To the design office,

We are a field robotics research group and need a quadcopter drone with tall landing legs for our inspection and mapping experiments. We will build 60 a year for ourselves and our partner institutes. Students repair them on site, so damaged parts must be replaceable with hand tools.

It carries sensor packages of up to 1 kg and 120 x 165 x 70 mm under its belly, on four M4 screws 104 mm apart across and 150 mm along. At least 60 mm must stay free under the package. We want 20 minutes of hover with it, and no more than 4.2 kg without it. All our thrust data are for one-piece 17 x 5.8 inch propellers (4 mm pilot, two M3 screws 12 mm apart), so please keep those. Our chargers and test bench are for 21.6 V and 1.9 kW.

The aircraft travels in a case 720 mm square and 360 mm deep inside. It must go in with its propellers on, without tools and with no motor wiring unplugged. Changing the battery must need no tools either.

We fly in dry weather from rough grass and gravel. Allow for a 5 g landing on four feet, a 30 N sideways knock on any foot, and 3 g on the package. It must see obstacles ahead, hold its position low down without satellites, and show red, green and white lights. A person beside it and another with a radio must each be able to cut all four motors, even if the flight electronics have failed.

This is a middle-priced product. Our workshop is a small prototype machine shop. It can't cut carbon laminate, and our numbers won't pay for moulds.

The designer's answer:

**1. Loads from the field work**

With 4.2 kg and 1 kg of payload, a 5 g landing puts 5.2 x 9.81 x 5 / 4 = 64 N on each foot. I design for 70 N. A knock is 30 N sideways at the floor. The package at 3 g puts 7.5 N on each of its four screws. Full thrust is to be about 31 N a rotor. The landing therefore loads the arms harder than flight does.

**2. Rotor spacing and height**

The propellers sweep 432 mm. I put the front motors 560 apart, the rear ones 542, and front to rear 560. The blade tips then pass 37 mm outside the hull in plan.

The height is stacked from the ground. The payload face is at 139 mm, which leaves 69 mm under a 70 mm package. The belly is at 152, the arm axes at 265 and the roof cap's top at 322.

**3. Getting into the case with the propellers on**

- *Rigid arms:* with one-piece blades at their best angle, the aircraft measures 2 x (280 + 216 x cos 45°) = 865 mm. It would fit only with the propellers unscrewed.
- *Arms that fold down:* each foot is 265 mm below its arm, but the fold axis is only 178 mm from the middle. The four legs would meet under the belly.
- *Arms that fold sideways by 90°:* the legs stay upright. With the blades parked at 35° to the arms, the aircraft is about 645 mm square. I choose this.

**4. Legs under the motors**

Straight legs on the hull would spare the arms the landing load, but would stand only about 113 mm from the centre line. Under the motors they stand at least 271 mm out, clear of the package. The price is a landing moment of 70 N x 218 mm = 15.3 N m at each fold.

Each leg is a 16 x 14 carbon tube. A knock bends it with 30 N x 194 mm = 5.8 N m at the socket: 5,800 / 166 mm³ = 35 MPa. A milled yoke carries it past the plastic pod cover to a 2.5 mm 7075 plate on the motor mount, so the cover takes no landing load.

**5. Two plates as the backbone**

The arm roots are 28 mm high and stand between two 1.5 mm 7075 plates, with four M3 screws through each plate. A landing gives 70 N x 273 mm = 19.1 N m at the middle of the screws. Over the 29.5 mm between the plates' middles that is 650 N a plate, or 160 N a screw. One 3 mm plate would use the same metal, but its second moment of area would be about 290 times smaller.

**6. A fold that wires can pass through**

A fork on the root holds a tongue on the arm, both 7075. A single through pin would cut across the wires, so each fold has two short stainless pins, with a 6.4 mm slot between them.

If the pins alone carried the landing, each would take 15.3 N m / 11.1 mm = 1,380 N. That gives 59 MPa in the bronze bushes and about 140 MPa bending where the 6 mm journal meets its head.

A hand-tightened M25 x 1.5 collar covers both halves and removes the play. An O-ring and a nylon pellet keep it from shaking loose. When it is slid back, a bronze plunger holds the arm at either end of its travel. Its spring gives 9.9 N/mm x 9.5 mm = 94 N, which should hold about 1.6 N m on a greased cam.

The arm tube is 20 x 18 carbon. At the sleeve's mouth a landing gives 70 N x 167 mm / 270 mm³ = 43 MPa.

**7. Drive and battery**

| Each rotor | Torque | Motor gives |
|---|---|---|
| Hover with payload, 4,200 rpm | 0.28 N m | 0.5 N m rated |
| Full thrust, 6,200 rpm | 0.6 N m | 0.75 N m peak |

Direct-drive 380 rpm/V outrunners suit 21.6 V, so there is no reducer. Full thrust is above the rated torque and is for bursts only. A 40 A speed controller under each motor uses the aluminium mount as its heat sink.

The battery holds 21.6 V x 15 Ah = 324 Wh. At 5.8 kg the ideal hover power is about 360 W. At 60 % overall efficiency that becomes 600 W, so 85 % of the charge lasts about 27 minutes.

The pack slides on two bent rails through a tail door with two quarter-turn wing studs. Its plug is reached through the same door.

**8. Stopping, seeing and cooling**

Two sets of transistors in series, in the return of all four controllers, are to cut the motors. The second set isn't in the model yet. With one set, a single transistor that failed closed would defeat both stops. Each set's gates are to have their own feed straight from the battery. A roof button, about 140 mm from the nearest blade tip, and a separate radio receiver can each short the gates, and must do so for both sets. Neither needs the flight controller. A good set hides a failed one, so the power board is to be tested with each set bridged in turn, before assembly and at each service. At a service the propellers come off first, and no bridge may stay in afterwards.

A depth camera and a rangefinder look ahead. A flow and range sensor looks down behind the package. Air enters through meshed holes in the nose, passes the computer and leaves through an 80 mm belly fan.

**9. Wiring**

Each arm carries two 2 mm² power wires and a signal lead through root, plunger, fold and tube. They share a braided sleeve, gripped by a grommet at the root, so folding doesn't pull on the plugs. The hull top's leads have loops and are plugged in before it is lowered.

**Making 60 a year**

- Shells, door, roof cap, pod covers and feet: PA12, printed from powder. This needs no moulds and allows 1.4 mm walls with bosses and slots.
- Plates and brackets: laser-cut aluminium. Only the 5052 battery rails are bent, with 1.5 mm inside radii.
- Arm roots, knuckles, hinge pins and bushes, plungers, collars, liners, payload posts and leg sockets: turned, then milled or drilled where needed.
- Detent springs: coiled from wire. Light lenses: milled polycarbonate. Vent mesh: laser-cut polyester.
- Motor mounts and clamp caps: 6061, milled from two sides, with rounded pocket corners for the cutter.
- Bought: carbon tubes (cut to length by their supplier, who also drills the arm tubes), propellers, motors, controllers, battery, sensors, fan, standoffs and fasteners.

**Assembly**

1. Screw roots, rails, battery stops, hangers and payload posts to the lower plate. Close the frame with the upper plate.
2. Fit computer, power board and flight controller.
3. Fit springs, greased plungers, knuckles, pins and collars.
4. Bond the liners into the tubes and the tubes into the knuckles. Pull the wires through.
5. Clamp on the motor mounts, with motors and speed controllers already screwed to them. Fit covers, leg sockets, legs and feet.
6. Fit the lower shell, then the upper shell with its cameras.
7. Fit battery and door, test both stops, then fit the propellers.

For service, four screws release the upper shell. The hinge pins have an M3 thread to draw them out. The cam, plunger and pin journals are greased again each time.

**Check against the brief**

| Target | Verdict |
|---|---|
| 1 kg package, M4 at 104 x 150 | Met: M4 posts at ±52 and ±75 mm; their strength is judged below |
| 60 mm under the package | Met: 69 mm |
| Case 720 x 720 x 360, propellers on, no tools | Met: about 645 square, 322 high |
| 4.2 kg without payload | Missed: about 4.8 kg estimated |
| 20 minutes of hover | To be tested: about 27 estimated |
| 17 x 5.8 propellers on their given fixing | Met: 4 mm pilot, two M3 screws 12 mm apart |
| 21.6 V | Met: six cells in series at 3.6 V |
| 1.9 kW | To be tested; full thrust needs about all of it |
| Battery change without tools | Met: two wing studs and one plug, all worked by hand |
| 5 g landing, 30 N knock, 3 g on package | To be tested; the highest stress worked here is about 140 MPa, in the hinge pins |
| Obstacle sensing, position hold | To be tested |
| Red, green and white lights | Met: red and green under the front motors, white under the rear ones |
| Motor stops by hand and by radio | Missed by hand, as the button is reached only past turning propellers; provided by radio. Neither needs the flight controller, but until the second set of transistors is in, one that fails closed defeats them; both stops and the transistors' heat are to be tested |
| Repair with hand tools | Met for screwed parts. A broken tube isn't replaced alone: an arm is changed with its root, by eight screws and two plugs once both shells are off, and a leg with its socket and foot |
| Dry use on grass and gravel | To be tested; the vents and fan are open to rain |
| 60 a year, middle price | No moulds needed; not costed, which must be done before release, machine hours included |

The tally is battery 1.41, four arms 1.36, rotors 0.37, frame 0.77, shells 0.40 and electronics 0.50 kg. Solid fold joints, milled mounts and aluminium plates cause much of the excess. At that mass a landing gives 71 N a foot, and full thrust is 124 N / 57 N = 2.2 times the weight with payload.

Other weak spots:

- A dry detent cam can come close to locking itself, so greasing isn't optional.
- The full-size package sits 13 mm under the belly and covers most of the fan's outlet. The computer's temperature must be tested with it on, and the outlet moved if it runs too hot.
- The stop button can only be reached over the turning propellers or between them, where the gap is 128 mm at most.
- The nylon feet are hard and cushion little. Drop tests must show which touchdown speed stays within 5 g, and whether the feet need rubber soles.

**To be done next**

Neither point is in the model that follows yet, nor is the second set of cut-off transistors. That set, point 1 and the transistors' heat test hold up its release for safety, point 2 for the 4.2 kg limit.

1. Put the stop button on a stalk that reaches out between two rotors, past the blade circles, and folds away without tools for the case. From the tail it would be about 350 mm long in a gap of 110 mm, so its stiffness, its lock and its place in the case have to be worked out.
2. Leave out six of the battery's 18 cells, about 0.42 kg, and take 0.3 kg out of fold joints, mounts and plates, with their stresses worked out again; that leaves about 0.1 kg for the stalk and the second set of transistors. At 5.2 kg hover takes 600 W x (5.2 / 5.8)^1.5 = 510 W, and 216 Wh x 0.85 / 510 W = 0.36 h is only about 22 minutes, and under 21 with the electronics' 24 W, so hover time must be tested with the smaller pack, and full thrust too, as fewer cells carry the same current. With the smaller pack alone the aircraft would still weigh about 4.4 kg and hover for only about 20 minutes, so the metal has to be lightened first.

design.py (build123d, millimetres) builds the pieces and their assembly, and ends with product, the parts list, where each made piece names the folder of its shop programs. Its other words: bodies: what moves as one, the first standing still; joins: how the copies of a body hold; joints: a tree, each at 0 in the pose drawn; after: joints that move first; holds_by: the pair that keeps a setting, or hand, or load; lifted: off the floor for this move; stops: copies that meet at the end of a range; followers: pushed along until they touch; springs: their two ends; cables: drawn only; order: each copy with the way it comes from, and how far; show: about six seconds of the product at work; carries: the load of its use; yearly: how many are made in a year; spec: the ratings, loads, sizes and flows of such a product; turn: leaves its place by turning; drives: what moves each axis; tools: tool points with their payload; balances: it walks, flies, swims or balances; tolerances: datums, sizes and fits that matter, by piece. Part 1 of 3:

FILE: design.py
"""Quadcopter with four folding carbon arms and a tall leg under each motor. The nose points to -y."""
import functools
import math

from build123d import *


# ---- Layout
ARM_Z = 265                     # height of the arm axes
ROTOR_R = 396                   # along an arm to its rotor axis
HINGE_R = 178                   # along an arm to its fold axis
REAR_INSET = 9                  # the rear arms stand this much nearer to the middle
ARMS = [(-45, 0), (45, -REAR_INSET), (135, REAR_INSET), (225, 0)]   # heading and shift along x
BLADE_TURNS = [-6.5, -12, 0, 6.5]   # where the blades stand, from the line of their arm
FOLD, PARK = 90, 35             # the fold, and the blades' angle to a folded arm, which lays them round the body

# ---- Threads: pitch, tap drill and clearance hole
PITCH = {2.5: 0.45, 3: 0.5, 4: 0.7, 5: 0.8}
TAP_DRILL = {2.5: 2.05, 3: 2.5, 4: 3.3, 5: 4.2}
CLEAR = {2.2: 2.6, 2.5: 2.9, 3: 3.4, 4: 4.5, 5: 5.5}
RUN_OUT = 1.5                   # drilled depth under a blind thread
SINK_D = 6.8                    # ISO 10642 M3 head
CLINCH_D = 4.2
INSERT_D, INSERT_L = 4, 6
LEAD_IN, EDGE = 0.5, 0.3        # chamfers on large and on small seats

# ---- Arm and leg tubes
ARM_D, LEG_D, TUBE_WALL = 20, 16, 1
BOND = 0.2                      # play of a bonded seat
LINER_L, LINER_BORE, LINER_HOLE = 29, 12, 25.5      # tapped liners, measured from the tube's end
LINER_FLANGE_D, LINER_FLANGE_T, LINER_ROOM_D, LINER_ROOM_L = 19.5, 1, 16.5, 21
LINER_D = ARM_D - 2 * TUBE_WALL - BOND
WIRE_CONE = (LINER_ROOM_D - LINER_BORE) / 2 * math.tan(math.radians(31))
CLOCK_SEAT, CLOCK_SPOT = 11.25, 5       # the screws that clock the tube: seat from the axis, spot face

# ---- Fold joint; x runs outward from the fold axis
ROOT_BACK, ROOT_FRONT, ROOT_W, ROOT_H, ROOT_CORNER = -70, -35, 26, 28, 1.5
ROOT_HOLES = [(x, y) for x in (-65, -45) for y in (-9.5, 9.5)]
ROOT_THREAD, ROOT_RELIEF_X, ROOT_RELIEF_W, ROOT_RELIEF_DEPTH = 6, -55, 12, 3.5
ROOT_FLUTE_D, ROOT_FLUTE_L, ROOT_FLUTE_R = 16, 26, 19               # one in each side of the block
ROOT_ROOM_D, ROOT_ROOM_END, ROOT_THROAT, ROOT_BORE = 19, -43, 10, 14
GROMMET = (22, 1.5, 5, 7)                                           # flange, its thickness, length in the root, bore
HINGE_D, HINGE_PLAY = 25, 0.06
FLANGE_D, FLANGE_X, FLANGE_W, FLANGE_TAPER = 28, -15, 1.5, 3
RING_X, RING_BORE, RING_CORD = -13.9, 23, 1                         # O-ring that keeps the collar from shaking loose
RING_GROOVE_D, RING_GROOVE_W = 23.4, 1.3
FORK_X, FORK_GAP, EAR_R = -11.5, 15.1, 10.2
TONGUE_R, TONGUE_T, SHOULDER_X = 11.38, 14, 10.5
STOP_FLAT_END = 13                                                  # flat of the folded stop, under the root of the thread
WIRE_SLOT, WIRE_SLOT_END, WIRE_BORE, WIRE_BORE_END = 6.4, 9, 12, 8.5
WIRE_ROOM_END = 13.5
LOCK_PITCH, LOCK_FROM, LOCK_TO = 1.5, 8, 17.5                       # M25 x 1.5
LOCK_PLAY = 0.1                                                     # off the knuckle's pitch diameter (6g), with room for the collar's anodising
PELLET_X, PELLET_D, PELLET_HOLE, PELLET_L, PELLET_TOP = 15, 3, 2.9, 3, 12.4     # nylon that brakes the collar's thread
SLEEVE_D, SLEEVE_END, TUBE_SEAT_X = 23, 51, 21
PIN_D, PIN_TIP, PIN_HEAD_D, PIN_TOP, PIN_HOLE = 6, 3.3, 9, 11.5, 8.97   # journal and its end, head and its end, seat in the ear
PIN_HEAD_BAND = (-0.01, 0)
BUSH_D, BUSH_PRESS, BUSH_BORE, BUSH_L = 8, 0.03, 6.05, 3.7          # pressing closes the bore to 6.03
BUSH_FLANGE_D, BUSH_FLANGE_T = 11, 0.5
# The detent. Its spring presses with 94 N, 107 N on the lobe; with friction on the greased ramp that holds an arm with about 1.6 N m.
CAM_R, CAM_RAMP, CAM_RAMP_RUN, CAM_NOTCH_R, CAM_CREST_R = 10.2, 45, 0.5, 3, 1
NOSE_R, NOSE_X = 2, -10.9                                           # the plunger's ridge, seated
PLUNGER_D, PLUNGER_FACE, PLUNGER_BACK, PLUNGER_BORE, PLUNGER_WEB = 13.85, -12.7, -25.5, 8, 2
GUIDE_X, GUIDE_SEAT, GUIDE_SLOT, PLUNGER_TRAVEL = -22, 10.5, 2.7, (-1.8, 0.4)
SPRING_D, SPRING_WIRE, SPRING_COILS, SPRING_FREE, SPRING_L = 13.5, 1.6, 4, 24, 14.5
SPRING_SEAT = PLUNGER_BACK - SPRING_L
COLLAR_D, COLLAR_END, COLLAR_THREAD_X, COLLAR_BEVEL = 29, 17, 11, 1
FLUTES, FLUTE_D, FLUTE_DEPTH, FLUTE_L = 10, 8, 0.5, 24
TUBE_X = TUBE_SEAT_X + LINER_FLANGE_T
STOP_SCREW_X, STOP_HEAD_D = TUBE_X + LINER_HOLE, 4.5
COLLAR_TRAVEL = STOP_SCREW_X - STOP_HEAD_D / 2 - COLLAR_END

# ---- Pod; x runs outward from the rotor axis, z from the arm axis
POD_D, MOUNT_BOTTOM, MOUNT_TOP, DECK_Z, POD_SHOULDER, SHOULDER_RUN_OUT = 59, -13, 2, -1, 3, 1
NECK_W, NECK_END, NECK_BLEND, NECK_CORNER, CLAMP_GAP = 32, -75, 7, 2, 0.3
TUBE_END = -42
CLOCK_X = TUBE_END - LINER_HOLE
NECK_RELIEF, NECK_RELIEF_X = (28, 27), -58.5
CLAMP_HOLES = [(x, y) for x in (-64, -48) for y in (-13, 13)]
POCKET_D, POCKET_CORNER, WAY_W, WAY_END, WAY_ROOF = 55, 3.2, 24, -40, -2.5
COVER_HOLES = [(x, y) for x in (-10, 10) for y in (-20, 20)]
COVER_PAD_D, MOUNT_THREAD = 7, 8
ESC_HOLES = [(0, -18), (0, 18)]
ESC_X, ESC_SIZE, ESC_H, ESC_LUG = -3, 28, 9, 2.5
PHASE_X, PHASE_D, SHAFT_HOLE, SINK_BELOW = 19, 8, 9, 0.2
CAP_FRONT, CAP_TOP, CAP_SIDE, CAP_NOSE, CAP_TAIL, CAP_SEAT, CAP_SPOT = -30.5, 12.5, 10, 8, 1.5, 3.2, 5
BOWL_D, BOWL_Z, KEEL_Z, KEEL_R, KEEL_BEVEL, TAIL_Z = 52, -34, -40, 30, 4, -23
KEEL_RAMP = (-33, -18)
KEEL_FLOOR = 4
LEG_PLATE_T, LEG_PLATE_HALF, LEG_PLATE_WINDOW = 2.5, [(16.5, 8), (13.5, 23.5)], (13, 29)
LEG_PLATE_Z = MOUNT_BOTTOM - LEG_PLATE_T
FAIRING_HOLES, FAIRING_BOSS_D, TAPPING_HOLE = [(0, -19), (0, 19)], 5.5, 1.7
DRAIN_D, DRAINS = 2, [(0, 0), (21.3, 0)]
LENS_R, LENS_BACK, LENS_W, LENS_FOOT_W, LENS_TOP, LENS_BOTTOM, LENS_BEVEL = 30.5, 23, 26, 28.5, -13.4, -38, 3
LIGHT_X, LIGHT_W, LIGHT_H, BOARD_T = 18, 24, 20, 1.6
LIGHT_SOCKET_Y, LIGHT_SOCKET_L = 4.6, 4.6                           # JST SH
PRINT_GAP = 0.3                 # a side, against sintered faces

# ---- Leg
YOKE_D, YOKE_W, YOKE_TOP, YOKE_BOTTOM, YOKE_GAP, YOKE_FLOOR = 33, 16, LEG_PLATE_Z, -49, 20, -46.5
YOKE_WAIST_D, YOKE_WAIST, YOKE_THREAD = 27, (-38.5, -24), 6.2      # inside the cover
YOKE_HOLES = [(x, y) for x in (-12.8, 12.8) for y in (-4, 4)]
SOCKET_D, SOCKET_END, SOCKET_SEAT = 21, -71, -50.5
FOOT_W, FOOT_T, FOOT_EDGE, FOOT_D, FOOT_WAIST, FOOT_TOP_D, FOOT_H = 34, 8.5, 4, 25, 20, 19, 38

# ---- Motor, bought whole, and propeller; z from the arm axis
RIM_D, RIM_GROOVE, RIM_GROOVE_DEPTH = 54, 0.8, 0.4
BASE_TOP, STEP_D, STATOR_Z, STATOR_BORE, TOWER_TOP = 7, 20, 10, 17, 22
MOTOR_CIRCLE = 25
MOTOR_HOLES = [(MOTOR_CIRCLE / 2 * math.cos(math.radians(a)), MOTOR_CIRCLE / 2 * math.sin(math.radians(a))) for a in range(45, 360, 90)]
BASE_WINDOWS = (4, 20, 9, 46)       # count, middle radius, width, angle between the end centres
BELL_WINDOWS = (6, 17.5, 10, 16)
BASE_NOTCH = (11, 3.5)              # air inlet in each side of the base: width, height
STATOR_D, STATOR_H, SLOTS, POLES, AIR_GAP = 44, 10, 24, 28, 0.3
CAN_D, CAN_BORE, CAN_BOTTOM = 52, 49.4, 7.6
SPIGOT_Z, BELL_RIM_Z, BELL_TOP, BELL_HUB_D = 22.5, 24.5, 28.5, 20
SHAFT_D, SHAFT_PLAY, SHAFT_COLLAR_D, SHAFT_COLLAR_T, PILOT_D, PILOT_TOP = 5, 0.05, 8, 2, 4, 35
PROP_Z, PROP_HUB_H, PROP_HUB_L, PROP_HUB_W = 30, 7, 36, 20
PROP_HOLES = [(-6, 0), (6, 0)]
PROP_PLATE_L, PROP_PLATE_W, PROP_PLATE_T = 36, 18, 4
BLADE = [   # 17 x 5.8 inch: radius, leading edge (y, z), trailing edge (y, z), thickness
    (9, (8, 34), (-8, 33), 5), (23, (10, 37), (-10, 31.5), 5), (41, (16, 42), (-17, 29.5), 4), (60, (19, 45), (-23, 27.5), 3.6),
    (87, (19, 43.5), (-24, 29), 3.2), (130, (16, 40), (-20, 33.5), 2.6), (172, (12, 38), (-14, 34.5), 2.2),
    (201, (7, 37.5), (-10, 35.5), 1.8), (216, (2, 37), (-4, 36.4), 1)]

# ---- Shell. Corners of the +x half
WALL, SEAM_GAP = 1.4, 0.6
BELLY_Z, CHIN_Z, SEAM_Z, SHOULDER_Z, ROOF_Z = 152, 208, 250, 281, 312
NOSE_Y, NOSE_SEAM_Y, BOW_Y, TAIL_Y, BOW_RISE = -180, -120, -109, 150, 8
CORNERS = {
    "roof": (44, -108, ROOF_Z), "temple": (55, -137, 301), "brow": (41, -160, 283), "eave": (93, -97, 305),
    "snout": (33, NOSE_Y, 259), "crease": (36, -176, 247), "lip": (33, NOSE_Y, 238), "jaw": (33, NOSE_Y, 220), "chin": (29, NOSE_Y, CHIN_Z),
    "vent1": (42, -168, CHIN_Z), "vent2": (63, -140, CHIN_Z), "vent3": (72, -128, 221), "vent4": (78, NOSE_SEAM_Y, 235), "vent5": (78, NOSE_SEAM_Y, 289),
    "port1": (89, -113, SHOULDER_Z), "port2": (89, -113, SEAM_Z), "shoulder": (113, -89, SHOULDER_Z), "waist": (113, -89, SEAM_Z),
    "hip": (108, -89, 222), "jowl": (73, -103, 222), "throat": (63, BOW_Y, CHIN_Z), "bilge": (88, -103, 180),
    "bow": (63, BOW_Y, BELLY_Z), "forefoot": (88, -103, BELLY_Z), "keel": (93, -89, BELLY_Z),
    "port3": (80, 113, SHOULDER_Z), "port4": (80, 113, SEAM_Z), "nape": (44, 128, 303),
    "tail1": (52, TAIL_Y, SHOULDER_Z), "tail2": (52, TAIL_Y, SEAM_Z), "tail3": (52, TAIL_Y, 166), "heel": (52, 134, BELLY_Z)}
FLANK = Vector(-REAR_INSET, 178, 0)     # from the front to the rear end of each side facet
CORNERS |= {name + "_aft": tuple(Vector(CORNERS[name]) + FLANK) for name in ("roof", "eave", "shoulder", "waist", "hip", "keel")}
SIDE_FACETS = [
    "vent5 port1 shoulder eave temple brow snout", "temple eave roof", "vent4 vent5 snout crease lip jaw vent1 vent2 vent3", "jaw chin vent1",
    "vent5 vent4 port2 port1", "port1 port2 waist shoulder", "port2 vent4 hip", "port2 hip waist", "vent4 jowl hip", "vent4 vent3 jowl",
    "vent3 vent2 throat", "vent3 throat jowl", "hip jowl throat bilge", "throat bow forefoot bilge", "hip bilge keel", "bilge forefoot keel",
    "roof eave eave_aft roof_aft", "eave shoulder shoulder_aft eave_aft", "shoulder waist waist_aft shoulder_aft", "waist hip hip_aft waist_aft",
    "hip keel keel_aft hip_aft", "roof_aft eave_aft nape", "eave_aft shoulder_aft port3", "eave_aft port3 nape", "nape port3 tail1",
    "shoulder_aft waist_aft port4 port3", "port3 port4 tail2 tail1", "waist_aft hip_aft port4", "port4 hip_aft tail2", "tail2 hip_aft tail3",
    "hip_aft keel_aft tail3", "tail3 keel_aft heel"]
MIDDLE_FACETS = [   # each runs across to the mirror images of its corners
    "roof roof_aft", "temple roof", "brow temple", "snout brow", "crease snout", "lip crease", "jaw lip", "chin jaw", "throat vent2 vent1 chin",
    "bow throat", "heel keel_aft keel forefoot bow", "roof_aft nape", "nape tail1", "tail1 tail2", "tail2 tail3", "tail3 heel"]
VENT_D, MESH_T, MESH_SEAT = 6.5, 0.3, 2.4
VENTS = [(69, 274), (69, 262), (69, 250), (59, 263), (59, 251), (50, 264), (50, 252), (40, 253), (56, 237), (48, 231), (65, 231), (58, 225), (49, 219)]
MESH = [(36, 258), (48, 269), (73, 282), (73, 231), (62, 214), (43, 214), (36, 224)]
CAMERA_Z, CAMERA_W, CAMERA_H, CAMERA_FACE, CAMERA_BACK, BASELINE, BEZEL = 275, 83, 29, -171, -150, 56, 2
CAMERA_HOLES = [(-22.5, CAMERA_Z), (22.5, CAMERA_Z)]
EYES, EYE_D, EYE_DEPTH = [(x, CAMERA_Z) for x in (-BASELINE / 2, BASELINE / 2, 0)], 13, 3
BAR_W, BAR_H, BAR_L, BAR_Z = 32, 4, 8, 292
RECESS_Z, RECESS, RECESS_FLOOR, RECESS_DEPTH = 224, (35, 18), (23, 11), 5
RANGER_W, RANGER_H, RANGER_FACE = 30, 16, -173
RANGER_HOLES = [(-11, RECESS_Z), (11, RECESS_Z)]
BRACKET_HOLES = [(-24, 246), (24, 246)]
DOME_Y, DOME_D, DOME_H, DOME_EAR = -148, 48, 31, 2
DOME_HOLES = [(-29, DOME_Y), (29, DOME_Y)]
DOME_LEAD = (-12, DOME_Y + 14)
ROOF_CAP_Y, ROOF_CAP_D, ROOF_CAP_H, ROOF_CAP_EDGE, ROOF_CAP_CIRCLE = -78, 54, 10, 6, 44
GNSS_D, GNSS_H = 34, 7
SHELL_HOLES = [(x, y) for x in (-60, 60) for y in (-28, 28)]
SHELL_SEAT, BOSS_D, WELL_D = 3, 10, 6.6
BUTTON_Y, BUTTON_D, BUTTON_L = 48, 12, 20                                   # in the roof, 140 from the nearest blade tip
HULL_HOLES = [(side * x, y) for side in (-1, 1) for x, y in ((95, -62), (90, 62))]
HULL_SHELF, HULL_GUSSET = (40, 2), (24, 2)                                  # length and thickness of the webs of each lug
ANTENNA, ANTENNA_SEAT, ANTENNA_ALONG = (14, 60, 0.5), 2.2, (55, 140)        # on both flanks, clear of metal
DOOR_W, DOOR_BOTTOM, DOOR_TOP, DOOR_LAP, DOOR_T = 77, 170, 277, (13, 4), 1.8
DOOR_HOLES, FUNNEL_L = [(-45, 232), (45, 232)], 9
DOOR_RIB, KNUCKLE_WEB, DOOR_BAR, HEEL_Z, HEEL_GAP = 4, 14, (4, 6), 153, 0.2
DOOR_AXIS_Y, DOOR_AXIS_Z, DOOR_SWING = 5.5, 162, 180                        # behind the tail face
KNUCKLE_D, KNUCKLE_W, LUG_W, DOOR_PIN_D, DOOR_PIN_L = 7, 48, 10, 3, 24      # ISO 2338
BLISTER, BLISTER_Z = (34, 56, 8), 244                                       # room for the bend of the battery's leads
FERRULE_D, FERRULE_H, STUD_D, CROSS_PIN = 7, 5, 3.5, (1.5, 6.4)             # quarter-turn fasteners
CATCH_D, CATCH_T, CATCH_FLANGE, CATCH_SLOT = 10, 3.5, (11.4, 1), (8.4, 4)
DOOR_POSTS, PAD_D, PAD_T, PAD_SQUEEZE = [(-25, 200), (25, 200)], 16, 8, 2.4     # foam pads, drawn as the shut door squeezes them

# ---- Frame and what it carries
PLATE_T = 1.5
LOWER_TOP, UPPER_BOTTOM = ARM_Z - ROOT_H / 2, ARM_Z + ROOT_H / 2
LOWER_BOTTOM, UPPER_TOP = LOWER_TOP - PLATE_T, UPPER_BOTTOM + PLATE_T
PLATE_REACH, PLATE_WAIST, PLATE_FRONT, PLATE_BACK, PLATE_CORNER = -40, (72, 36), (48, -101), (44, 103), 4
ACCESS_D = 6.5                  # lets an M3 button head and its driver through the upper plate
HULL_EARS = [(100, -58), (95, 58)]
UPPER_WINDOWS = [[(-44, -86), (44, -86), (58, -76), (58, -58), (50, -46), (-50, -46), (-58, -58), (-58, -76)], [(-48, 34), (48, 34), (52, 62), (22, 91), (-22, 91), (-52, 62)],
                 [(-21, -34), (21, -34), (21, 18), (-21, 18)], *[[(s * 37, -34), (s * 52, -34), (s * 52, 22), (s * 37, 22)] for s in (1, -1)]]
LOWER_WINDOWS = [[(-28, -86), (28, -86), (28, -52), (-28, -52)], [(-35, -37), (35, -37), (35, 21), (-35, 21)], [(-28, 36), (28, 36), (28, 64), (14, 78), (-14, 78), (-28, 64)],
                 *[[(s * 42, -52), (s * 66, -58), (s * 59, -28), (s * 42, -28)] for s in (1, -1)], *[[(s * 42, 12), (s * 57, 12), (s * 60, 48), (s * 42, 48)] for s in (1, -1)]]
STANDOFFS = [(-65, 0), (65, 0), (-18, -94), (18, -94)]
HEX_AF = 5.5
HANGERS = [(x, y) for x in (-52, 52) for y in (-75, 75)]
HANGER_AF, HANGER_L, HANGER_THREAD, HANGER_STUD, FLOOR_Z = 8, 90, 12, 7, 155
HANGER_Z = LOWER_BOTTOM - HANGER_L
PAYLOAD_Z, PAYLOAD_D, PAYLOAD_THREAD, PAYLOAD_AF, PAYLOAD_FLAT_L = 139, 15, 8, 10, 6
PAYLOAD_L = HANGER_Z - PAYLOAD_Z
BATTERY, BATTERY_Y, BATTERY_Z = (71, 155, 71), 33, 173
STRAP_W, STRAP_T, STRAP_L, STRAP_ZS = 16, 1, 20, (6, 24)
FOAM, FOAM_RAMP, FOAM_YS = (50, 15, 6.5), (8, 4.5), (28.5, 94)      # strips that hold the battery down, squeezed to 5.5
RAIL_X, RAIL_Y, RAIL_L, RAIL_LEDGE, RAIL_FLANGE, RAIL_BEND, RAIL_HOLE_X, RAIL_PITCH = 36.5, 44, 192, 16, 10.6, 1.5, 43.5, 104
RAIL_WINDOW, RAIL_WINDOW_R, RAIL_WINDOWS = (52, 58), 8, (-61, 0, 61)
RAIL_HOLES = [(x, RAIL_Y + y) for x in (-RAIL_HOLE_X, RAIL_HOLE_X) for y in (-RAIL_PITCH / 2, RAIL_PITCH / 2)]
BATTERY_STOPS = [(x, BATTERY_Y - (BATTERY[1] + HEX_AF) / 2) for x in (-20, 20)]
POWER_Y, POWER_W, POWER_L, POWER_T, POWER_CORNER, POST_H = 52, 72, 96, 2, 3, 8
POWER_Z = LOWER_BOTTOM + POST_H
POWER_HOLES = [(x, y) for x in (-31.5, 31.5) for y in (-23.5, 43.5)]
POWER_TOP = POWER_Z + POWER_T
XT60 = (15.5, 8.2, 1.85, 7.65, 7.7, 16)     # width, height; socket behind and ahead of its pins; length of nose and of plug
MAIN = (34, 14, 6, 13, 12, 24)
XT60_PITCH, XT60_HOLE, MAIN_PITCH, MAIN_HOLE, PLUG_WALL, PLUG_GRIP = 7.2, 2.7, 17, 6, 0.8, 0.02
SIGNAL = (7, 4, 4, 5)                       # width, height; plug in and out of its socket
SUPPLY = (6, 5, *SIGNAL[2:])                # the computer's 12 V plug, JST XA, which fits no signal socket
MOTOR_SOCKET_X, SIDE_SOCKET_Y, SIGNAL_Y, SIGNAL_H = 19, 16, -6, 10.5
MOTOR_SOCKETS = [(s * MOTOR_SOCKET_X, XT60[3] - POWER_L / 2, 180) for s in (-1, 1)] + [(s * (POWER_W / 2 - XT60[3]), SIDE_SOCKET_Y, -s * 90) for s in (-1, 1)]
BATTERY_SOCKET = (0, 41, 0)
SIGNAL_SOCKETS = {"cut-off": -20, "controller": -3.5, "stop": 12, "computer": 22.5}
SIGNAL_PITCH = 2.5                          # JST XA
COMPUTER_Y, COMPUTER, COMPUTER_POST, FIN_H = -77, (86, 48, 16), 4, 16
COMPUTER_HOLES = [(x, COMPUTER_Y + y) for x in (-36, 36) for y in (-17, 17)]
AUTOPILOT_Y, AUTOPILOT, EAR_W, EAR_T = -8, (48, 60, 16), 8, 2
AUTOPILOT_HOLES = [(x, AUTOPILOT_Y + y) for x in (-29, 29) for y in (-22, 22)]
KILL_Y, KILL = 62, (16, 44, 7)
FAN_Y, FAN_W, FAN_T, FAN_BORE, FAN_PITCH = -52, 80, 10, 76, 71.5
FAN_HOLES = [(x, FAN_Y + y) for x in (-FAN_PITCH / 2, FAN_PITCH / 2) for y in (-FAN_PITCH / 2, FAN_PITCH / 2)]
GUARD_WIRE, GUARD_RISE, GUARD_HUB_D, GUARD_HUB_H = 1.4, 6, 13, 3.3
RADIO_X, RADIO_Y, RADIO, MODULE_PITCH = 71, 10, (24, 50, 12), 36
FLOW_Y, FLOW, FLOW_EYE = 120, (22, 44, 10), (24, 12)      # its 42 degree view passes behind a payload of 120 x 165 x 70

ON_BASE = (Align.CENTER, Align.CENTER, Align.MIN)


# ---- Features
def post(d, z0, z1, mode=Mode.ADD):
    """A round post or hole along z, at each of the current locations."""
    with Locations((0, 0, min(z0, z1))):
        Cylinder(d / 2, abs(z1 - z0), align=ON_BASE, mode=mode)


def bore(d, z0, z1):
    post(d, z0, z1, Mode.SUBTRACT)


def block(xs, ys, zs, mode=Mode.ADD):
    with Locations((sum(xs) / 2, sum(ys) / 2, sum(zs) / 2)):
        Box(abs(xs[1] - xs[0]), abs(ys[1] - ys[0]), abs(zs[1] - zs[0]), mode=mode)


def both(size):
    return -size / 2, size / 2


def tapped(d, mouth, depth):
    """A blind thread from the face at z = mouth; a negative depth goes down."""
    bore(d, mouth, mouth + depth)
    bore(TAP_DRILL[d], mouth, mouth + depth + math.copysign(RUN_OUT, depth))


def turned(profile, axis=Axis.Z, mode=Mode.ADD):
    """Revolves a profile of (diameter, place along the axis)."""
    with BuildSketch(Plane.XZ) as section:
        Polygon(*[(d / 2, at) if axis == Axis.Z else (at, d / 2) for d, at in profile], align=None)
    revolve(section.sketch, axis, mode=mode)


def prism(plane, corners, start, end, mode=Mode.ADD):
    """Extrudes a polygon that is drawn on the plane, between two distances along its normal."""
    with BuildSketch(plane.offset(start)) as outline:
        Polygon(*corners, align=None)
    extrude(outline.sketch, end - start, dir=plane.z_dir, mode=mode)


def along_y(places):
    """Locations at (x, z) whose own z runs along +y."""
    return Locations(*[Location((x, 0, z), (-90, 0, 0)) for x, z in places])


def rim_groove(z):
    """The groove in a motor rim, as part of a profile that rises."""
    root = RIM_D - 2 * RIM_GROOVE_DEPTH
    return [(RIM_D, z - RIM_GROOVE / 2), (root, z - RIM_GROOVE / 2), (root, z + RIM_GROOVE / 2), (RIM_D, z + RIM_GROOVE / 2)]


def windows(count, radius, width, angle):
    with BuildSketch() as cut:
        with BuildLine(mode=Mode.PRIVATE) as middle:
            CenterArc((0, 0), radius, -angle / 2, angle)
        with PolarLocations(0, count):
            SlotArc(middle.edge(), width)
    return cut.sketch


def arm_place(k, r=0):
    heading, shift = ARMS[k]
    return Pos(shift, 0, ARM_Z) * Rot(0, 0, heading) * Pos(r, 0, 0)


def point(place, x, y, z):
    return tuple(round(v, 3) for v in (place * Pos(x, y, z)).position)


HINGES = [arm_place(k, HINGE_R) for k in range(4)]
PODS = [arm_place(k, ROTOR_R) for k in range(4)]
ROTORS = [pod * Rot(0, 0, turn) for pod, turn in zip(PODS, BLADE_TURNS)]
ROOT_SCREWS = [point(hinge, x, y, 0)[:2] for hinge in HINGES for x, y in ROOT_HOLES]


# ---- Shell
def facet(corners):
    return Face(Wire.make_polygon(corners))


@functools.cache
def faceted(wall=0):
    """The faceted body; with a wall, the room inside it."""
    corner = lambda name, side: (side * CORNERS[name][0], *CORNERS[name][1:])
    rings = [[corner(name, side) for name in names.split()] for names in SIDE_FACETS for side in (1, -1)]
    rings += [[corner(name, 1) for name in names.split()] + [corner(name, -1) for name in names.split()[::-1]] for names in MIDDLE_FACETS]
    if not wall:
        return Solid(Shell([facet(ring) for ring in rings]))
    moved = {}
    for name in CORNERS:
        at, shift = Vector(CORNERS[name]), Vector()
        normals = [-face.normal_at() for face in faceted().faces() if any((Vector(v) - at).length < 0.01 for v in face.vertices())]
        for normal in normals * 200:
            shift += normal * max(wall - shift.dot(normal), 0) / 20
        moved[corner(name, 1)] = at + shift
        moved[corner(name, -1)] = Vector(-(at + shift).X, (at + shift).Y, (at + shift).Z)
    return Solid(Shell([facet([moved[ring[0]], moved[b], moved[c]]) for ring in rings for b, c in zip(ring[1:], ring[2:])]))


def bow(inset):
    """The curved front of the lower hull, in plan."""
    half = CORNERS["bow"][0] - inset
    with BuildSketch() as plan:
        with BuildLine():
            ThreePointArc((-half, BOW_Y + inset), (0, BOW_Y - BOW_RISE + inset), (half, BOW_Y + inset))
            Polyline((half, BOW_Y + inset), (half - 4, BOW_Y + 10), (4 - half, BOW_Y + 10), (-half, BOW_Y + inset))
        make_face()
    return plan.sketch


def vent_plane(side, depth):
    """A plane at that depth under a vented cheek, its normal pointing into the nose."""
    front, back = (Vector(side * CORNERS[name][0], CORNERS[name][1], 0) for name in ("jaw", "vent4"))
    along = (back - front).normalized()
    inward = Vector(-side * along.Y, abs(along.X), 0)
    return Plane(front + inward * depth, x_dir=along, z_dir=inward)


def mesh_outline():
    """The vent mesh in the flat: along the cheek, and height."""
    seat = vent_plane(1, MESH_SEAT)
    return [((x - seat.origin.X) / seat.x_dir.X, z) for x, z in MESH]


@functools.cache
def make_upper_shell():
    with BuildPart() as p:
        add(faceted())
        block(both(300), (NOSE_SEAM_Y - SEAM_GAP, 200), (0, SEAM_Z + SEAM_GAP), Mode.SUBTRACT)
        add(faceted(WALL), mode=Mode.SUBTRACT)
        # bosses that stand on the upper plate, under the roof
        with BuildPart(mode=Mode.PRIVATE) as inside:
            with Locations(*SHELL_HOLES):
                post(BOSS_D, UPPER_TOP, ROOF_Z)
            with along_y(BRACKET_HOLES):
                post(BOSS_D, NOSE_Y, CAMERA_BACK)
            block(both(RECESS[0] + 6), (NOSE_Y, RANGER_FACE), (RECESS_Z - RECESS[1] / 2 - 3, RECESS_Z + RECESS[1] / 2 + 3))
            with Locations(*DOME_HOLES):
                post(BOSS_D, CHIN_Z, CHIN_Z + INSERT_L + 2)
            add(faceted(WALL / 2), mode=Mode.INTERSECT)
        add(inside.part)
        with Locations(*SHELL_HOLES):
            bore(WELL_D, UPPER_TOP + SHELL_SEAT, ROOF_Z + 1)
            bore(CLEAR[3], UPPER_TOP, ROOF_Z)
        # flat seats for the mesh, and the vents
        for side in (1, -1):
            prism(vent_plane(side, 0), [(u, -side * z) for u, z in mesh_outline()], WALL / 2, MESH_SEAT)
        with along_y([(side * x, z) for x, z in VENTS for side in (1, -1)]):
            bore(VENT_D, NOSE_Y, NOSE_SEAM_Y - 2)
        # hood round the depth camera and the status bar
        with BuildPart(mode=Mode.PRIVATE) as hood:
            with BuildSketch(Plane.XZ.offset(-NOSE_Y + 1)):
                with Locations((0, CAMERA_Z)):
                    SlotOverall(CAMERA_W + 1 + 2 * BEZEL, CAMERA_H + 1 + 2 * BEZEL)
                with Locations((0, BAR_Z)):
                    RectangleRounded(BAR_W + 2 * BEZEL, BAR_H + 2 * BEZEL, BEZEL)
            extrude(amount=NOSE_Y - 1 - CAMERA_BACK - 8)
            prism(Plane.YZ, [(NOSE_Y - 2, 257), (CAMERA_FACE, 300), (NOSE_Y - 2, 300)], -60, 60, Mode.SUBTRACT)
        add(hood.part)
        with BuildSketch(Plane.XZ.offset(-NOSE_Y + 2)):
            with Locations((0, CAMERA_Z)):
                SlotOverall(CAMERA_W + 1, CAMERA_H + 1)
        extrude(amount=NOSE_Y - 2 - CAMERA_BACK - 9, mode=Mode.SUBTRACT)
        block(both(BAR_W + 2 * PRINT_GAP), (NOSE_Y, CAMERA_FACE + BAR_L), (CAMERA_Z, BAR_Z + BAR_H / 2), Mode.SUBTRACT)
        block(both(3), (CAMERA_FACE, CAMERA_BACK + 9), (CAMERA_Z, BAR_Z + 1.5), Mode.SUBTRACT)
        block(both(2 * BRACKET_HOLES[1][0] + 14), (CAMERA_BACK, CAMERA_BACK + 9), (CAMERA_Z - CAMERA_H, CAMERA_Z), Mode.SUBTRACT)
        with along_y(BRACKET_HOLES):
            bore(INSERT_D, CAMERA_BACK - INSERT_L - 2, CAMERA_BACK)
        # recess of the forward rangefinder
        for size, y in ((RECESS, NOSE_Y), (RECESS_FLOOR, NOSE_Y + RECESS_DEPTH)):
            with BuildSketch(Plane.XZ.offset(-y)):
                with Locations((0, RECESS_Z)):
                    Rectangle(*size)
        loft(mode=Mode.SUBTRACT)
        block(both(RECESS_FLOOR[0]), (NOSE_Y, RANGER_FACE), (RECESS_Z - RECESS_FLOOR[1] / 2, RECESS_Z + RECESS_FLOOR[1] / 2), Mode.SUBTRACT)
        # chin: inserts and lead of the dome camera
        with Locations(*DOME_HOLES):
            bore(INSERT_D, CHIN_Z, CHIN_Z + INSERT_L + 2)
        with Locations(DOME_LEAD):
            bore(10, CHIN_Z, CHIN_Z + 4)
        # roof: screws of the cap, lead of the satellite receiver
        with Locations((0, ROOF_CAP_Y)):
            with PolarLocations(ROOF_CAP_CIRCLE / 2, 3, -90):
                post(7, ROOF_Z - SHELL_SEAT, ROOF_Z - 1)
                bore(2.5, ROOF_Z - SHELL_SEAT, ROOF_Z)
            bore(10, ROOF_Z - SHELL_SEAT, ROOF_Z)
        # stop button, the top of the battery hatch, and a port for each arm
        with Locations((0, BUTTON_Y)):
            post(BUTTON_D + 8, ROOF_Z - SHELL_SEAT, ROOF_Z - 1)
            bore(BUTTON_D + 0.4, ROOF_Z - SHELL_SEAT, ROOF_Z)
        block(both(DOOR_W), (TAIL_Y - 6, TAIL_Y), (SEAM_Z, DOOR_TOP), Mode.SUBTRACT)
        with Locations(*HINGES):
            block((ROOT_FRONT - 8, ROOT_FRONT + 4), both(ROOT_W + 1), (-ROOT_H, ROOT_H / 2 + 0.4), Mode.SUBTRACT)
    return p.part


def antenna_seat(side, along):
    """A plane on the inside of a lower flank, its y up the slope and its normal into the hull."""
    keel, hip, aft = (Vector(side * CORNERS[name][0], *CORNERS[name][1:]) for name in ("keel", "hip", "keel_aft"))
    ahead = (aft - keel).normalized()
    inward = (hip - keel).cross(ahead).normalized() * side
    return Plane((keel + hip) / 2 + ahead * along + inward * ANTENNA_SEAT, x_dir=ahead * -side, z_dir=inward)


ANTENNA_SEATS = [antenna_seat(side, along) for along in ANTENNA_ALONG for side in (-1, 1)]


@functools.cache
def make_lower_shell():
    with BuildPart() as p:
        add(faceted())
        extrude(Pos(0, 0, BELLY_Z) * bow(0), CHIN_Z - BELLY_Z, dir=(0, 0, 1))
        block(both(300), (NOSE_SEAM_Y, 200), (0, SEAM_Z), Mode.INTERSECT)
        add(faceted(WALL), mode=Mode.SUBTRACT)
        extrude(Pos(0, 0, BELLY_Z + WALL) * bow(WALL), CHIN_Z - BELLY_Z + 4, dir=(0, 0, 1), mode=Mode.SUBTRACT)
        # lips that locate the upper shell
        for side in (1, -1):
            along = Vector(side * FLANK.X, FLANK.Y, 0).normalized()
            flank = Plane((side * CORNERS["waist"][0], CORNERS["waist"][1], SEAM_Z), x_dir=(-side * along.Y, side * along.X, 0), z_dir=along)
            prism(flank, [(u, side * z) for u, z in ((1.6, -5), (3.2, -3), (3.2, 3), (2.6, 4), (2, 4), (2, -0.2), (0.8, -0.2))], 24, FLANK.length - 24)
        # lugs that are screwed to the lower plate
        with BuildPart(mode=Mode.PRIVATE) as lugs:
            for x, y in HULL_HOLES:
                wall = math.copysign(CORNERS["waist"][0], x)
                prism(Plane.XY, [(x, y - 4), (wall, y - HULL_SHELF[0] / 2), (wall, y + HULL_SHELF[0] / 2), (x, y + 4)], LOWER_BOTTOM - HULL_SHELF[1], LOWER_BOTTOM)
                prism(Plane.XZ, [(x, LOWER_BOTTOM), (x, LOWER_BOTTOM - INSERT_L), (wall, LOWER_BOTTOM - HULL_GUSSET[0]), (wall, LOWER_BOTTOM)], *(v - y for v in both(HULL_GUSSET[1])))
            add(faceted(WALL / 2), mode=Mode.INTERSECT)
        add(lugs.part)
        with Locations(*HULL_HOLES):
            post(BOSS_D - 1, LOWER_BOTTOM - INSERT_L - 2, LOWER_BOTTOM)
            bore(INSERT_D, LOWER_BOTTOM - INSERT_L - 2, LOWER_BOTTOM)
        # flat seats of the antennas
        with Locations(*[Location(seat) for seat in ANTENNA_SEATS]):
            block(both(ANTENNA[0] + 1), both(ANTENNA[1] + 1), (WALL / 2 - ANTENNA_SEAT, 0))
        # collars round the payload posts; pads under the fan and the modules
        pad = (BELLY_Z + 1, FLOOR_Z)
        with Locations(*HANGERS):
            post(PAYLOAD_D + 4, *pad)
            bore(PAYLOAD_D + 2 * PRINT_GAP, BELLY_Z, FLOOR_Z)
        block(both(FAN_W), (FAN_Y - FAN_W / 2, FAN_Y + FAN_W / 2), pad)
        with Locations((0, FAN_Y)):
            bore(FAN_BORE, BELLY_Z, FLOOR_Z)
        for place in FLOOR_MODULES:
            with Locations(place):
                block(both(12), both(MODULE_PITCH + 10), (1 + BELLY_Z - FLOOR_Z, 0))
        with Locations(*FAN_HOLES, *MODULE_HOLES):
            bore(CLEAR[3], BELLY_Z, FLOOR_Z)
        with BuildSketch(Plane.XY.offset(BELLY_Z)):
            with Locations((0, FLOW_Y)):
                SlotOverall(FLOW_EYE[0] + 1, FLOW_EYE[1] + 1)
        extrude(amount=FLOOR_Z - BELLY_Z, mode=Mode.SUBTRACT)
        # battery hatch, with a funnel that leads the pack on to its rails
        with along_y(DOOR_HOLES):
            post(CATCH_D + 3, TAIL_Y - CATCH_T + CATCH_FLANGE[1], TAIL_Y - 1)
            bore(CATCH_D, TAIL_Y - CATCH_T, TAIL_Y)
        block(both(DOOR_W), (TAIL_Y - 6, TAIL_Y), (DOOR_BOTTOM, SEAM_Z), Mode.SUBTRACT)
        throat, mouth = TAIL_Y - FUNNEL_L, DOOR_W / 2
        prism(Plane.YZ, [(TAIL_Y, DOOR_BOTTOM), (throat, BATTERY_Z), (throat, BATTERY_Z - 2), (TAIL_Y - 1, DOOR_BOTTOM - 2)], -mouth - 0.5, mouth + 0.5)
        for side in (1, -1):
            prism(Plane.XY, [(side * x, y) for x, y in ((mouth, TAIL_Y), (RAIL_X, throat), (RAIL_X + WALL, throat), (mouth + WALL, TAIL_Y - 1))], DOOR_BOTTOM - 1, DOOR_HOLES[0][1] - CATCH_D)
        # lugs of the door's hinge; their square heels stop the open door
        axis, near = TAIL_Y + DOOR_AXIS_Y, KNUCKLE_W / 2 + PRINT_GAP
        heel = axis + DOOR_AXIS_Y - DOOR_BAR[0] - HEEL_GAP
        for side in (1, -1):
            with BuildSketch(Plane.YZ.offset(side * (near + LUG_W / 2))):
                Polygon((heel, DOOR_AXIS_Z), (heel, HEEL_Z), (TAIL_Y - 15.5, HEEL_Z), (TAIL_Y - 3, DOOR_AXIS_Z + 2), (axis, DOOR_AXIS_Z + 2), align=None)
                with Locations((axis, DOOR_AXIS_Z)):
                    Circle(KNUCKLE_D / 2)
                    Circle((DOOR_PIN_D + BOND) / 2, mode=Mode.SUBTRACT)
            extrude(amount=LUG_W / 2, both=True)
    return p.part


FLOOR_MODULES = [Pos(-RADIO_X, RADIO_Y, FLOOR_Z), Pos(RADIO_X, RADIO_Y, FLOOR_Z), Pos(0, FLOW_Y, FLOOR_Z) * Rot(0, 0, 90), Pos(-RADIO_X, KILL_Y, FLOOR_Z)]
MODULE_HOLES = [point(place, 0, y, 0)[:2] for place in FLOOR_MODULES for y in both(MODULE_PITCH)]


def make_roof_cap():
    with BuildPart() as p:
        Cylinder(ROOF_CAP_D / 2, ROOF_CAP_H, align=ON_BASE)
        fillet(p.edges().sort_by(Axis.Z)[-1], ROOF_CAP_EDGE)
        with BuildPart(mode=Mode.SUBTRACT) as room:
            Cylinder(ROOF_CAP_D / 2 - WALL, ROOF_CAP_H - WALL, align=ON_BASE)
            fillet(room.edges().sort_by(Axis.Z)[-1], ROOF_CAP_EDGE - WALL)
        with PolarLocations(ROOF_CAP_CIRCLE / 2, 3, -90):
            post(5.5, 0, ROOF_CAP_H - 1.4)
            bore(1.7, 0, 7.5)
    return p.part


def make_battery_door():
    """Built on the tail face, y = 0. It hinges down, and opens the way to both the pack and its plug."""
    high, middle = DOOR_TOP - DOOR_BOTTOM, (DOOR_TOP + DOOR_BOTTOM) / 2
    reach, edge = BATTERY_Y + BATTERY[1] / 2 + PAD_T - PAD_SQUEEZE - TAIL_Y, DOOR_BOTTOM - DOOR_LAP[1]
    with BuildPart() as p:
        with BuildSketch(Plane.XZ):
            with Locations((0, middle)):
                RectangleRounded(DOOR_W + 2 * DOOR_LAP[0], high + 2 * DOOR_LAP[1], 8)
        extrude(amount=-DOOR_T)
        # stiffening rim and ribs, and the blister over the leads
        with BuildSketch(Plane.XZ):
            with Locations((0, middle + 1)):
                RectangleRounded(DOOR_W - 5, high - 6, 3)
                RectangleRounded(DOOR_W - 5 - 2 * WALL, high - 6 - 2 * WALL, 1.5, mode=Mode.SUBTRACT)
            with Locations(*[(x, middle + 1) for x, _ in DOOR_POSTS]):
                Rectangle(WALL, high - 6 - WALL)
        extrude(amount=DOOR_RIB)
        for inset, mode in ((0, Mode.ADD), (WALL, Mode.SUBTRACT)):
            with BuildSketch(Plane.XZ):
                with Locations((0, BLISTER_Z)):
                    RectangleRounded(BLISTER[0] - 2 * inset, BLISTER[1] - 2 * inset, 6 - inset)
            extrude(amount=inset - BLISTER[2], mode=mode)
        with along_y(DOOR_POSTS):
            post(PAD_D + 1, reach, 0)
            bore(PAD_D + 1 - 2 * WALL, reach + 2, DOOR_T)
        with along_y(DOOR_HOLES):
            bore(FERRULE_D + BOND, 0, DOOR_T)
        # bar that lies on the heels of the lugs when the door is open, and the knuckle
        thick, tall = DOOR_BAR
        prism(Plane.YZ, [(0, edge), (thick, edge), (thick, edge + tall), (DOOR_T, edge + KNUCKLE_WEB), (0, edge + KNUCKLE_WEB)], *both(KNUCKLE_W + 2 * (PRINT_GAP + LUG_W)))
        with BuildSketch(Plane.YZ):
            Polygon((0, edge), (DOOR_AXIS_Y - 2, DOOR_AXIS_Z - 2), (DOOR_AXIS_Y + 2.5, DOOR_AXIS_Z + 2), (DOOR_T, edge + KNUCKLE_WEB), (0, edge + KNUCKLE_WEB), align=None)
            with Locations((DOOR_AXIS_Y, DOOR_AXIS_Z)):
                Circle(KNUCKLE_D / 2)
                Circle(DOOR_PIN_D / 2 + 0.25, mode=Mode.SUBTRACT)
        extrude(amount=KNUCKLE_W / 2, both=True)
    return p.part


def make_vent_mesh():
    with BuildPart() as p:
        prism(Plane.XY, mesh_outline(), 0, MESH_T)
    return p.part


def camera_bracket_outline():
    with BuildSketch() as plate:
        wide, narrow = BRACKET_HOLES[1][0] + 6, RANGER_W / 2 + 2
        half = [(narrow, RECESS_Z - 7), (narrow, RECESS_Z + 8), (wide, 240), (wide, CAMERA_Z + 8)]
        Polygon(*half, *[(-x, z) for x, z in half[::-1]], align=None)
        fillet(plate.vertices(), 3)
        for z, size in ((CAMERA_Z - 5, (22, 14)), (247, (22, 14)), (RECESS_Z, (9, 7))):
            with Locations((0, z)):
                RectangleRounded(*size, 2, mode=Mode.SUBTRACT)
        with Locations(*CAMERA_HOLES, *RANGER_HOLES, *BRACKET_HOLES):
            Circle(CLEAR[3] / 2, mode=Mode.SUBTRACT)
    return plate.sketch


def make_camera_bracket():
    with BuildPart() as p:
        extrude(camera_bracket_outline(), PLATE_T, dir=(0, 0, 1))
    return p.part


# ---- Frame
def plate_outline(cutouts, holes, ears=()):
    tips = [point(hinge, PLATE_REACH, y, 0)[:2] for hinge in HINGES[:2] for y in both(ROOT_W + 3)]
    half = [PLATE_FRONT, *tips[:2], *ears[:1], (PLATE_WAIST[0], -PLATE_WAIST[1]), PLATE_WAIST, *ears[1:], *tips[2:], PLATE_BACK]
    with BuildSketch() as plate:
        Polygon(*half, *[(-x, y) for x, y in half[::-1]], align=None)
        for corners in cutouts:
            Polygon(*corners, align=None, mode=Mode.SUBTRACT)
        fillet(plate.vertices(), PLATE_CORNER)
        for d, places in holes:
            with Locations(*places):
                Circle(d / 2, mode=Mode.SUBTRACT)
    return plate.sketch


POWER_POSTS = [(x, POWER_Y + y) for x, y in POWER_HOLES]
UPPER_CLINCHES = SHELL_HOLES + AUTOPILOT_HOLES
LOWER_CLINCHES = RAIL_HOLES + POWER_POSTS


def make_upper_plate():
    holes = [(CLEAR[3], ROOT_SCREWS + STANDOFFS), (CLINCH_D, UPPER_CLINCHES), (ACCESS_D, POWER_POSTS + COMPUTER_HOLES[::2] + HANGERS[1::2])]
    with BuildPart() as p:
        extrude(plate_outline(UPPER_WINDOWS, holes), PLATE_T, dir=(0, 0, 1))
    return p.part


def make_lower_plate():
    holes = [(CLEAR[3], ROOT_SCREWS + STANDOFFS + COMPUTER_HOLES + BATTERY_STOPS + HULL_HOLES), (CLEAR[5], HANGERS), (CLINCH_D, LOWER_CLINCHES)]
    with BuildPart() as p:
        extrude(plate_outline(LOWER_WINDOWS, holes, HULL_EARS), PLATE_T, dir=(0, 0, 1))
    return p.part


RAIL_H = LOWER_BOTTOM - BATTERY_Z + PLATE_T


def make_battery_rail():
    """A Z section along y: the web's inner face at x = 0, the flange's top at z = 0."""
    t = PLATE_T
    with BuildPart() as p:
        with BuildSketch(Plane.XZ) as section:
            Polygon((0, 0), (0, t - RAIL_H), (-RAIL_LEDGE, t - RAIL_H), (-RAIL_LEDGE, -RAIL_H), (t, -RAIL_H), (t, -t), (RAIL_FLANGE, -t), (RAIL_FLANGE, 0), align=None)
            for corners, radius in (([(0, 0), (t, -RAIL_H)], RAIL_BEND + t), ([(t, -t), (0, t - RAIL_H)], RAIL_BEND)):
                fillet([v for v in section.vertices() if any(math.dist((v.X, v.Y), c) < 0.01 for c in corners)], radius)
        extrude(amount=RAIL_L / 2, both=True)
        with BuildSketch(Plane.YZ):
            with Locations(*[(y, -RAIL_H / 2) for y in RAIL_WINDOWS]):
                RectangleRounded(*RAIL_WINDOW, RAIL_WINDOW_R)
        extrude(amount=t, mode=Mode.SUBTRACT)
        with Locations(*[(RAIL_HOLE_X - RAIL_X, y) for y in both(RAIL_PITCH)]):
            bore(CLEAR[3], -t, 0)
    return p.part


def make_payload_post():
    """A rigid hard point, M4 below, that is locked on its hanger for good; the payload brings its own vibration mounts."""
    with BuildPart() as p:
        Cylinder(PAYLOAD_D / 2, PAYLOAD_L, align=ON_BASE)
        chamfer(p.edges().sort_by(Axis.Z)[0], LEAD_IN)
        with PolarLocations(PAYLOAD_AF / 2, 2, 90):
            block((0, PAYLOAD_D), both(PAYLOAD_D), (PAYLOAD_L - PAYLOAD_FLAT_L, PAYLOAD_L), Mode.SUBTRACT)
        bore(TAP_DRILL[4], 0, PAYLOAD_L)
        tapped(4, 0, PAYLOAD_THREAD)
        tapped(5, PAYLOAD_L, -HANGER_STUD - RUN_OUT)
    return p.part


def make_power_board():
    with BuildPart() as p:
        with BuildSketch():
            RectangleRounded(POWER_W, POWER_L, POWER_CORNER)
            with Locations(*POWER_HOLES):
                Circle(3.2 / 2, mode=Mode.SUBTRACT)
            for sockets, pitch, hole in ((MOTOR_SOCKETS, XT60_PITCH, XT60_HOLE), ([BATTERY_SOCKET], MAIN_PITCH, MAIN_HOLE)):
                with Locations(*[Pos(x, y) * Rot(0, 0, angle) * Pos(pin, 0) for x, y, angle in sockets for pin in both(pitch)]):
                    Circle(hole / 2, mode=Mode.SUBTRACT)
        extrude(amount=POWER_T)
    return p.part

# ---- Fold joint
def make_arm_root():
    barrel, flange_back = HINGE_D - HINGE_PLAY, FLANGE_X - FLANGE_W
    with BuildPart() as p:
        with BuildSketch(Plane.YZ.offset(ROOT_BACK)):
            RectangleRounded(ROOT_W, ROOT_H, ROOT_CORNER)
        extrude(amount=ROOT_FRONT - ROOT_BACK)
        turned([(0, ROOT_FRONT), (HINGE_D, ROOT_FRONT), (HINGE_D, flange_back - FLANGE_TAPER), (FLANGE_D, flange_back), (FLANGE_D, FLANGE_X),
                (barrel, FLANGE_X), (barrel, EAR_R - 2 * LEAD_IN), (barrel - 4 * LEAD_IN, EAR_R + 0.01), (0, EAR_R + 0.01)], Axis.X)
        back, front = (RING_X + x for x in both(RING_GROOVE_W))
        turned([(RING_GROOVE_D, back), (FLANGE_D, back), (FLANGE_D, front), (RING_GROOVE_D, front)], Axis.X, Mode.SUBTRACT)
        with Locations(*[(ROOT_RELIEF_X, 0, z) for z in both(ROOT_H)]):
            Box(ROOT_RELIEF_W, ROOT_W, 2 * ROOT_RELIEF_DEPTH, mode=Mode.SUBTRACT)
        with BuildSketch(Plane.YZ.offset(ROOT_BACK)):
            with PolarLocations(ROOT_FLUTE_R, 4):
                Circle(ROOT_FLUTE_D / 2)
        extrude(amount=ROOT_FLUTE_L, mode=Mode.SUBTRACT)
        # wire way, with the seats of the detent's spring and plunger
        turned([(0, ROOT_BACK), (ROOT_ROOM_D + 2 * LEAD_IN, ROOT_BACK), (ROOT_ROOM_D, ROOT_BACK + LEAD_IN), (ROOT_ROOM_D, ROOT_ROOM_END),
                (ROOT_THROAT, ROOT_ROOM_END + (ROOT_ROOM_D - ROOT_THROAT) / 2 * math.tan(math.radians(20))), (ROOT_THROAT, SPRING_SEAT), (ROOT_BORE, SPRING_SEAT),
                (ROOT_BORE, EAR_R + 1), (0, EAR_R + 1)], Axis.X, Mode.SUBTRACT)
        with Locations((GUIDE_X, 0)):
            bore(2.5, -HINGE_D, 0)
            bore(CLOCK_SPOT, -HINGE_D, -GUIDE_SEAT)
        # fork with round ears
        block((FORK_X, EAR_R + 1), both(FLANGE_D), both(FORK_GAP), Mode.SUBTRACT)
        with BuildSketch():
            Rectangle(EAR_R + 1, FLANGE_D, align=(Align.MIN, Align.CENTER))
            Circle(EAR_R, mode=Mode.SUBTRACT)
        extrude(amount=FLANGE_D / 2, both=True, mode=Mode.SUBTRACT)
        bore(PIN_HOLE, *both(FLANGE_D))
        with Locations(*ROOT_HOLES):
            tapped(3, ROOT_H / 2, -ROOT_THREAD)
            tapped(3, -ROOT_H / 2, ROOT_THREAD)
    return p.part


def tongue_relief():
    """What is cut from the tongue to leave a lobe. The detent's nose drops down a ramp at either end of it and presses the arm on to its stop."""
    ramp = math.radians(CAM_RAMP)
    up, into = Vector(-math.cos(ramp), math.sin(ramp)), Vector(math.sin(ramp), math.cos(ramp))
    touch = Vector(NOSE_X, 0) + into * NOSE_R
    foot = touch - up * (CAM_RAMP_RUN + CAM_NOTCH_R * math.tan(math.pi / 2 - ramp / 2))
    crest = touch + up * (math.sqrt(touch.dot(up) ** 2 + CAM_R ** 2 - touch.length ** 2) - touch.dot(up))
    half = [crest, foot, Vector(-HINGE_D, foot.Y), Vector(-HINGE_D, HINGE_D)]
    other = [Vector(-at.Y, -at.X) for at in half[-2::-1]]
    with BuildSketch() as relief:
        with BuildLine():
            Polyline(*half, *other)
            RadiusArc(other[-1], crest, -CAM_R)
        make_face()
        for corners, radius in (((foot, other[1]), CAM_NOTCH_R), ((crest, other[2]), CAM_CREST_R)):
            fillet([v for v in relief.vertices() if any((Vector(v) - at).length < 0.01 for at in corners)], radius)
    return relief.sketch


def make_arm_knuckle():
    barrel, seat = HINGE_D - HINGE_PLAY, ARM_D + BOND
    with BuildPart() as p:
        turned([(0, -TONGUE_R), (barrel, -TONGUE_R), (barrel, LOCK_FROM), (HINGE_D, LOCK_FROM), (HINGE_D, LOCK_TO), (SLEEVE_D, LOCK_TO + (HINGE_D - SLEEVE_D) / 2),
                (SLEEVE_D, SLEEVE_END - LEAD_IN), (SLEEVE_D - 2 * LEAD_IN, SLEEVE_END), (seat + LEAD_IN, SLEEVE_END), (seat, SLEEVE_END - LEAD_IN / 2),
                (seat, TUBE_SEAT_X), (LINER_ROOM_D, TUBE_SEAT_X), (LINER_ROOM_D, WIRE_ROOM_END), (WIRE_BORE, WIRE_ROOM_END - WIRE_CONE), (WIRE_BORE, WIRE_BORE_END), (0, WIRE_BORE_END)], Axis.X)
        # tongue of two leaves, with the wires between them
        for zs in ((TONGUE_T / 2, HINGE_D), (-HINGE_D, -TONGUE_T / 2)):
            block((-TONGUE_R, SHOULDER_X), both(FLANGE_D), zs, Mode.SUBTRACT)
        block((-TONGUE_R, WIRE_SLOT_END), both(FLANGE_D), both(WIRE_SLOT), Mode.SUBTRACT)
        # one corner is the detent's cam; the square heel is the open stop
        extrude(tongue_relief(), TONGUE_T, both=True, mode=Mode.SUBTRACT)
        # a flat lies on the floor of the fork as the folded stop, and keeps the thread off it
        block((-TONGUE_R, STOP_FLAT_END), (-FORK_X, HINGE_D), both(HINGE_D), Mode.SUBTRACT)
        bore(BUSH_D, *both(TONGUE_T))
        with Locations((STOP_SCREW_X, 0)):
            bore(CLEAR[2.5], -SLEEVE_D, 0)
            bore(CLOCK_SPOT, -SLEEVE_D, -CLOCK_SEAT)
        with Locations((PELLET_X, 0)):
            bore(PELLET_HOLE, -HINGE_D, PELLET_L - PELLET_TOP)
    return p.part


def make_hinge_bush():
    """Its flange runs on the fork's ear and keeps it from creeping into the wire slot."""
    outside, lead = BUSH_D + BUSH_PRESS, EDGE
    with BuildPart() as p:
        turned([(BUSH_BORE, -BUSH_FLANGE_T), (BUSH_FLANGE_D, -BUSH_FLANGE_T), (BUSH_FLANGE_D, 0), (outside, 0), (outside, BUSH_L - lead),
                (outside - 2 * lead, BUSH_L), (BUSH_BORE, BUSH_L)])
    return p.part


def make_hinge_pin():
    """Its head is pressed into the ear until it meets the bush, and the collar covers it. The thread is for drawing it out."""
    shoulder = FORK_GAP / 2
    with BuildPart() as p:
        turned([(3, PIN_TIP), (PIN_D - 2 * EDGE, PIN_TIP), (PIN_D, PIN_TIP + EDGE), (PIN_D, shoulder), (PIN_HEAD_D - 2 * EDGE, shoulder), (PIN_HEAD_D, shoulder + EDGE),
                (PIN_HEAD_D, PIN_TOP), (3, PIN_TOP)])
    return p.part


def make_detent_plunger():
    """A tube round the wires, with a ridge that rides on both leaves of the tongue."""
    step = PLUNGER_FACE - PLUNGER_WEB
    with BuildPart() as p:
        turned([(ROOT_THROAT, PLUNGER_BACK), (PLUNGER_D - 2 * EDGE, PLUNGER_BACK), (PLUNGER_D, PLUNGER_BACK + EDGE), (PLUNGER_D, NOSE_X + NOSE_R), (PLUNGER_BORE, NOSE_X + NOSE_R),
                (PLUNGER_BORE, step), (ROOT_THROAT, step - (ROOT_THROAT - PLUNGER_BORE) / 2 * math.tan(math.radians(31)))], Axis.X)
        with BuildSketch():
            with Locations((PLUNGER_FACE, 0)):
                Rectangle(PLUNGER_D, 2 * PLUNGER_D, align=(Align.MIN, Align.CENTER))
                SlotCenterToCenter(2 * (NOSE_X - PLUNGER_FACE), 2 * NOSE_R, mode=Mode.SUBTRACT)
        extrude(amount=PLUNGER_D, both=True, mode=Mode.SUBTRACT)
        with BuildSketch():
            with Locations((GUIDE_X - sum(PLUNGER_TRAVEL) / 2, 0)):
                SlotCenterToCenter(PLUNGER_TRAVEL[1] - PLUNGER_TRAVEL[0] + 2.5 - GUIDE_SLOT, GUIDE_SLOT)
        extrude(amount=-PLUNGER_D, mode=Mode.SUBTRACT)
    return p.part


def make_detent_spring():
    return make_ring(SPRING_D, SPRING_D - 2 * SPRING_WIRE, 0, SPRING_L)


def make_lock_collar():
    with BuildPart() as p:
        turned([(HINGE_D + 2 * LEAD_IN, FLANGE_X), (COLLAR_D - 2 * LEAD_IN, FLANGE_X), (COLLAR_D, FLANGE_X + LEAD_IN), (COLLAR_D, COLLAR_END - COLLAR_BEVEL),
                (COLLAR_D - 2 * COLLAR_BEVEL, COLLAR_END), (HINGE_D, COLLAR_END), (HINGE_D, FLANGE_X + LEAD_IN)], Axis.X)
        with BuildSketch(Plane.YZ.offset(COLLAR_END)):
            with PolarLocations((COLLAR_D + FLUTE_D) / 2 - FLUTE_DEPTH, FLUTES):
                Circle(FLUTE_D / 2)
        extrude(amount=-FLUTE_L, mode=Mode.SUBTRACT)
    return p.part


ARM_TUBE_L = ROTOR_R + TUBE_END - HINGE_R - TUBE_X
CLOCK_XS = (STOP_SCREW_X, ROTOR_R - HINGE_R + CLOCK_X)      # from the fold axis
LEG_L = ARM_Z + SOCKET_SEAT - FOOT_T


def make_arm_tube():
    with BuildPart() as p:
        turned([(ARM_D, 0), (ARM_D, ARM_TUBE_L), (ARM_D - 2 * TUBE_WALL, ARM_TUBE_L), (ARM_D - 2 * TUBE_WALL, 0)], Axis.X)
        with Locations((LINER_HOLE, 0), (ARM_TUBE_L - LINER_HOLE, 0)):
            bore(CLEAR[2.5], -ARM_D, 0)
    return p.part
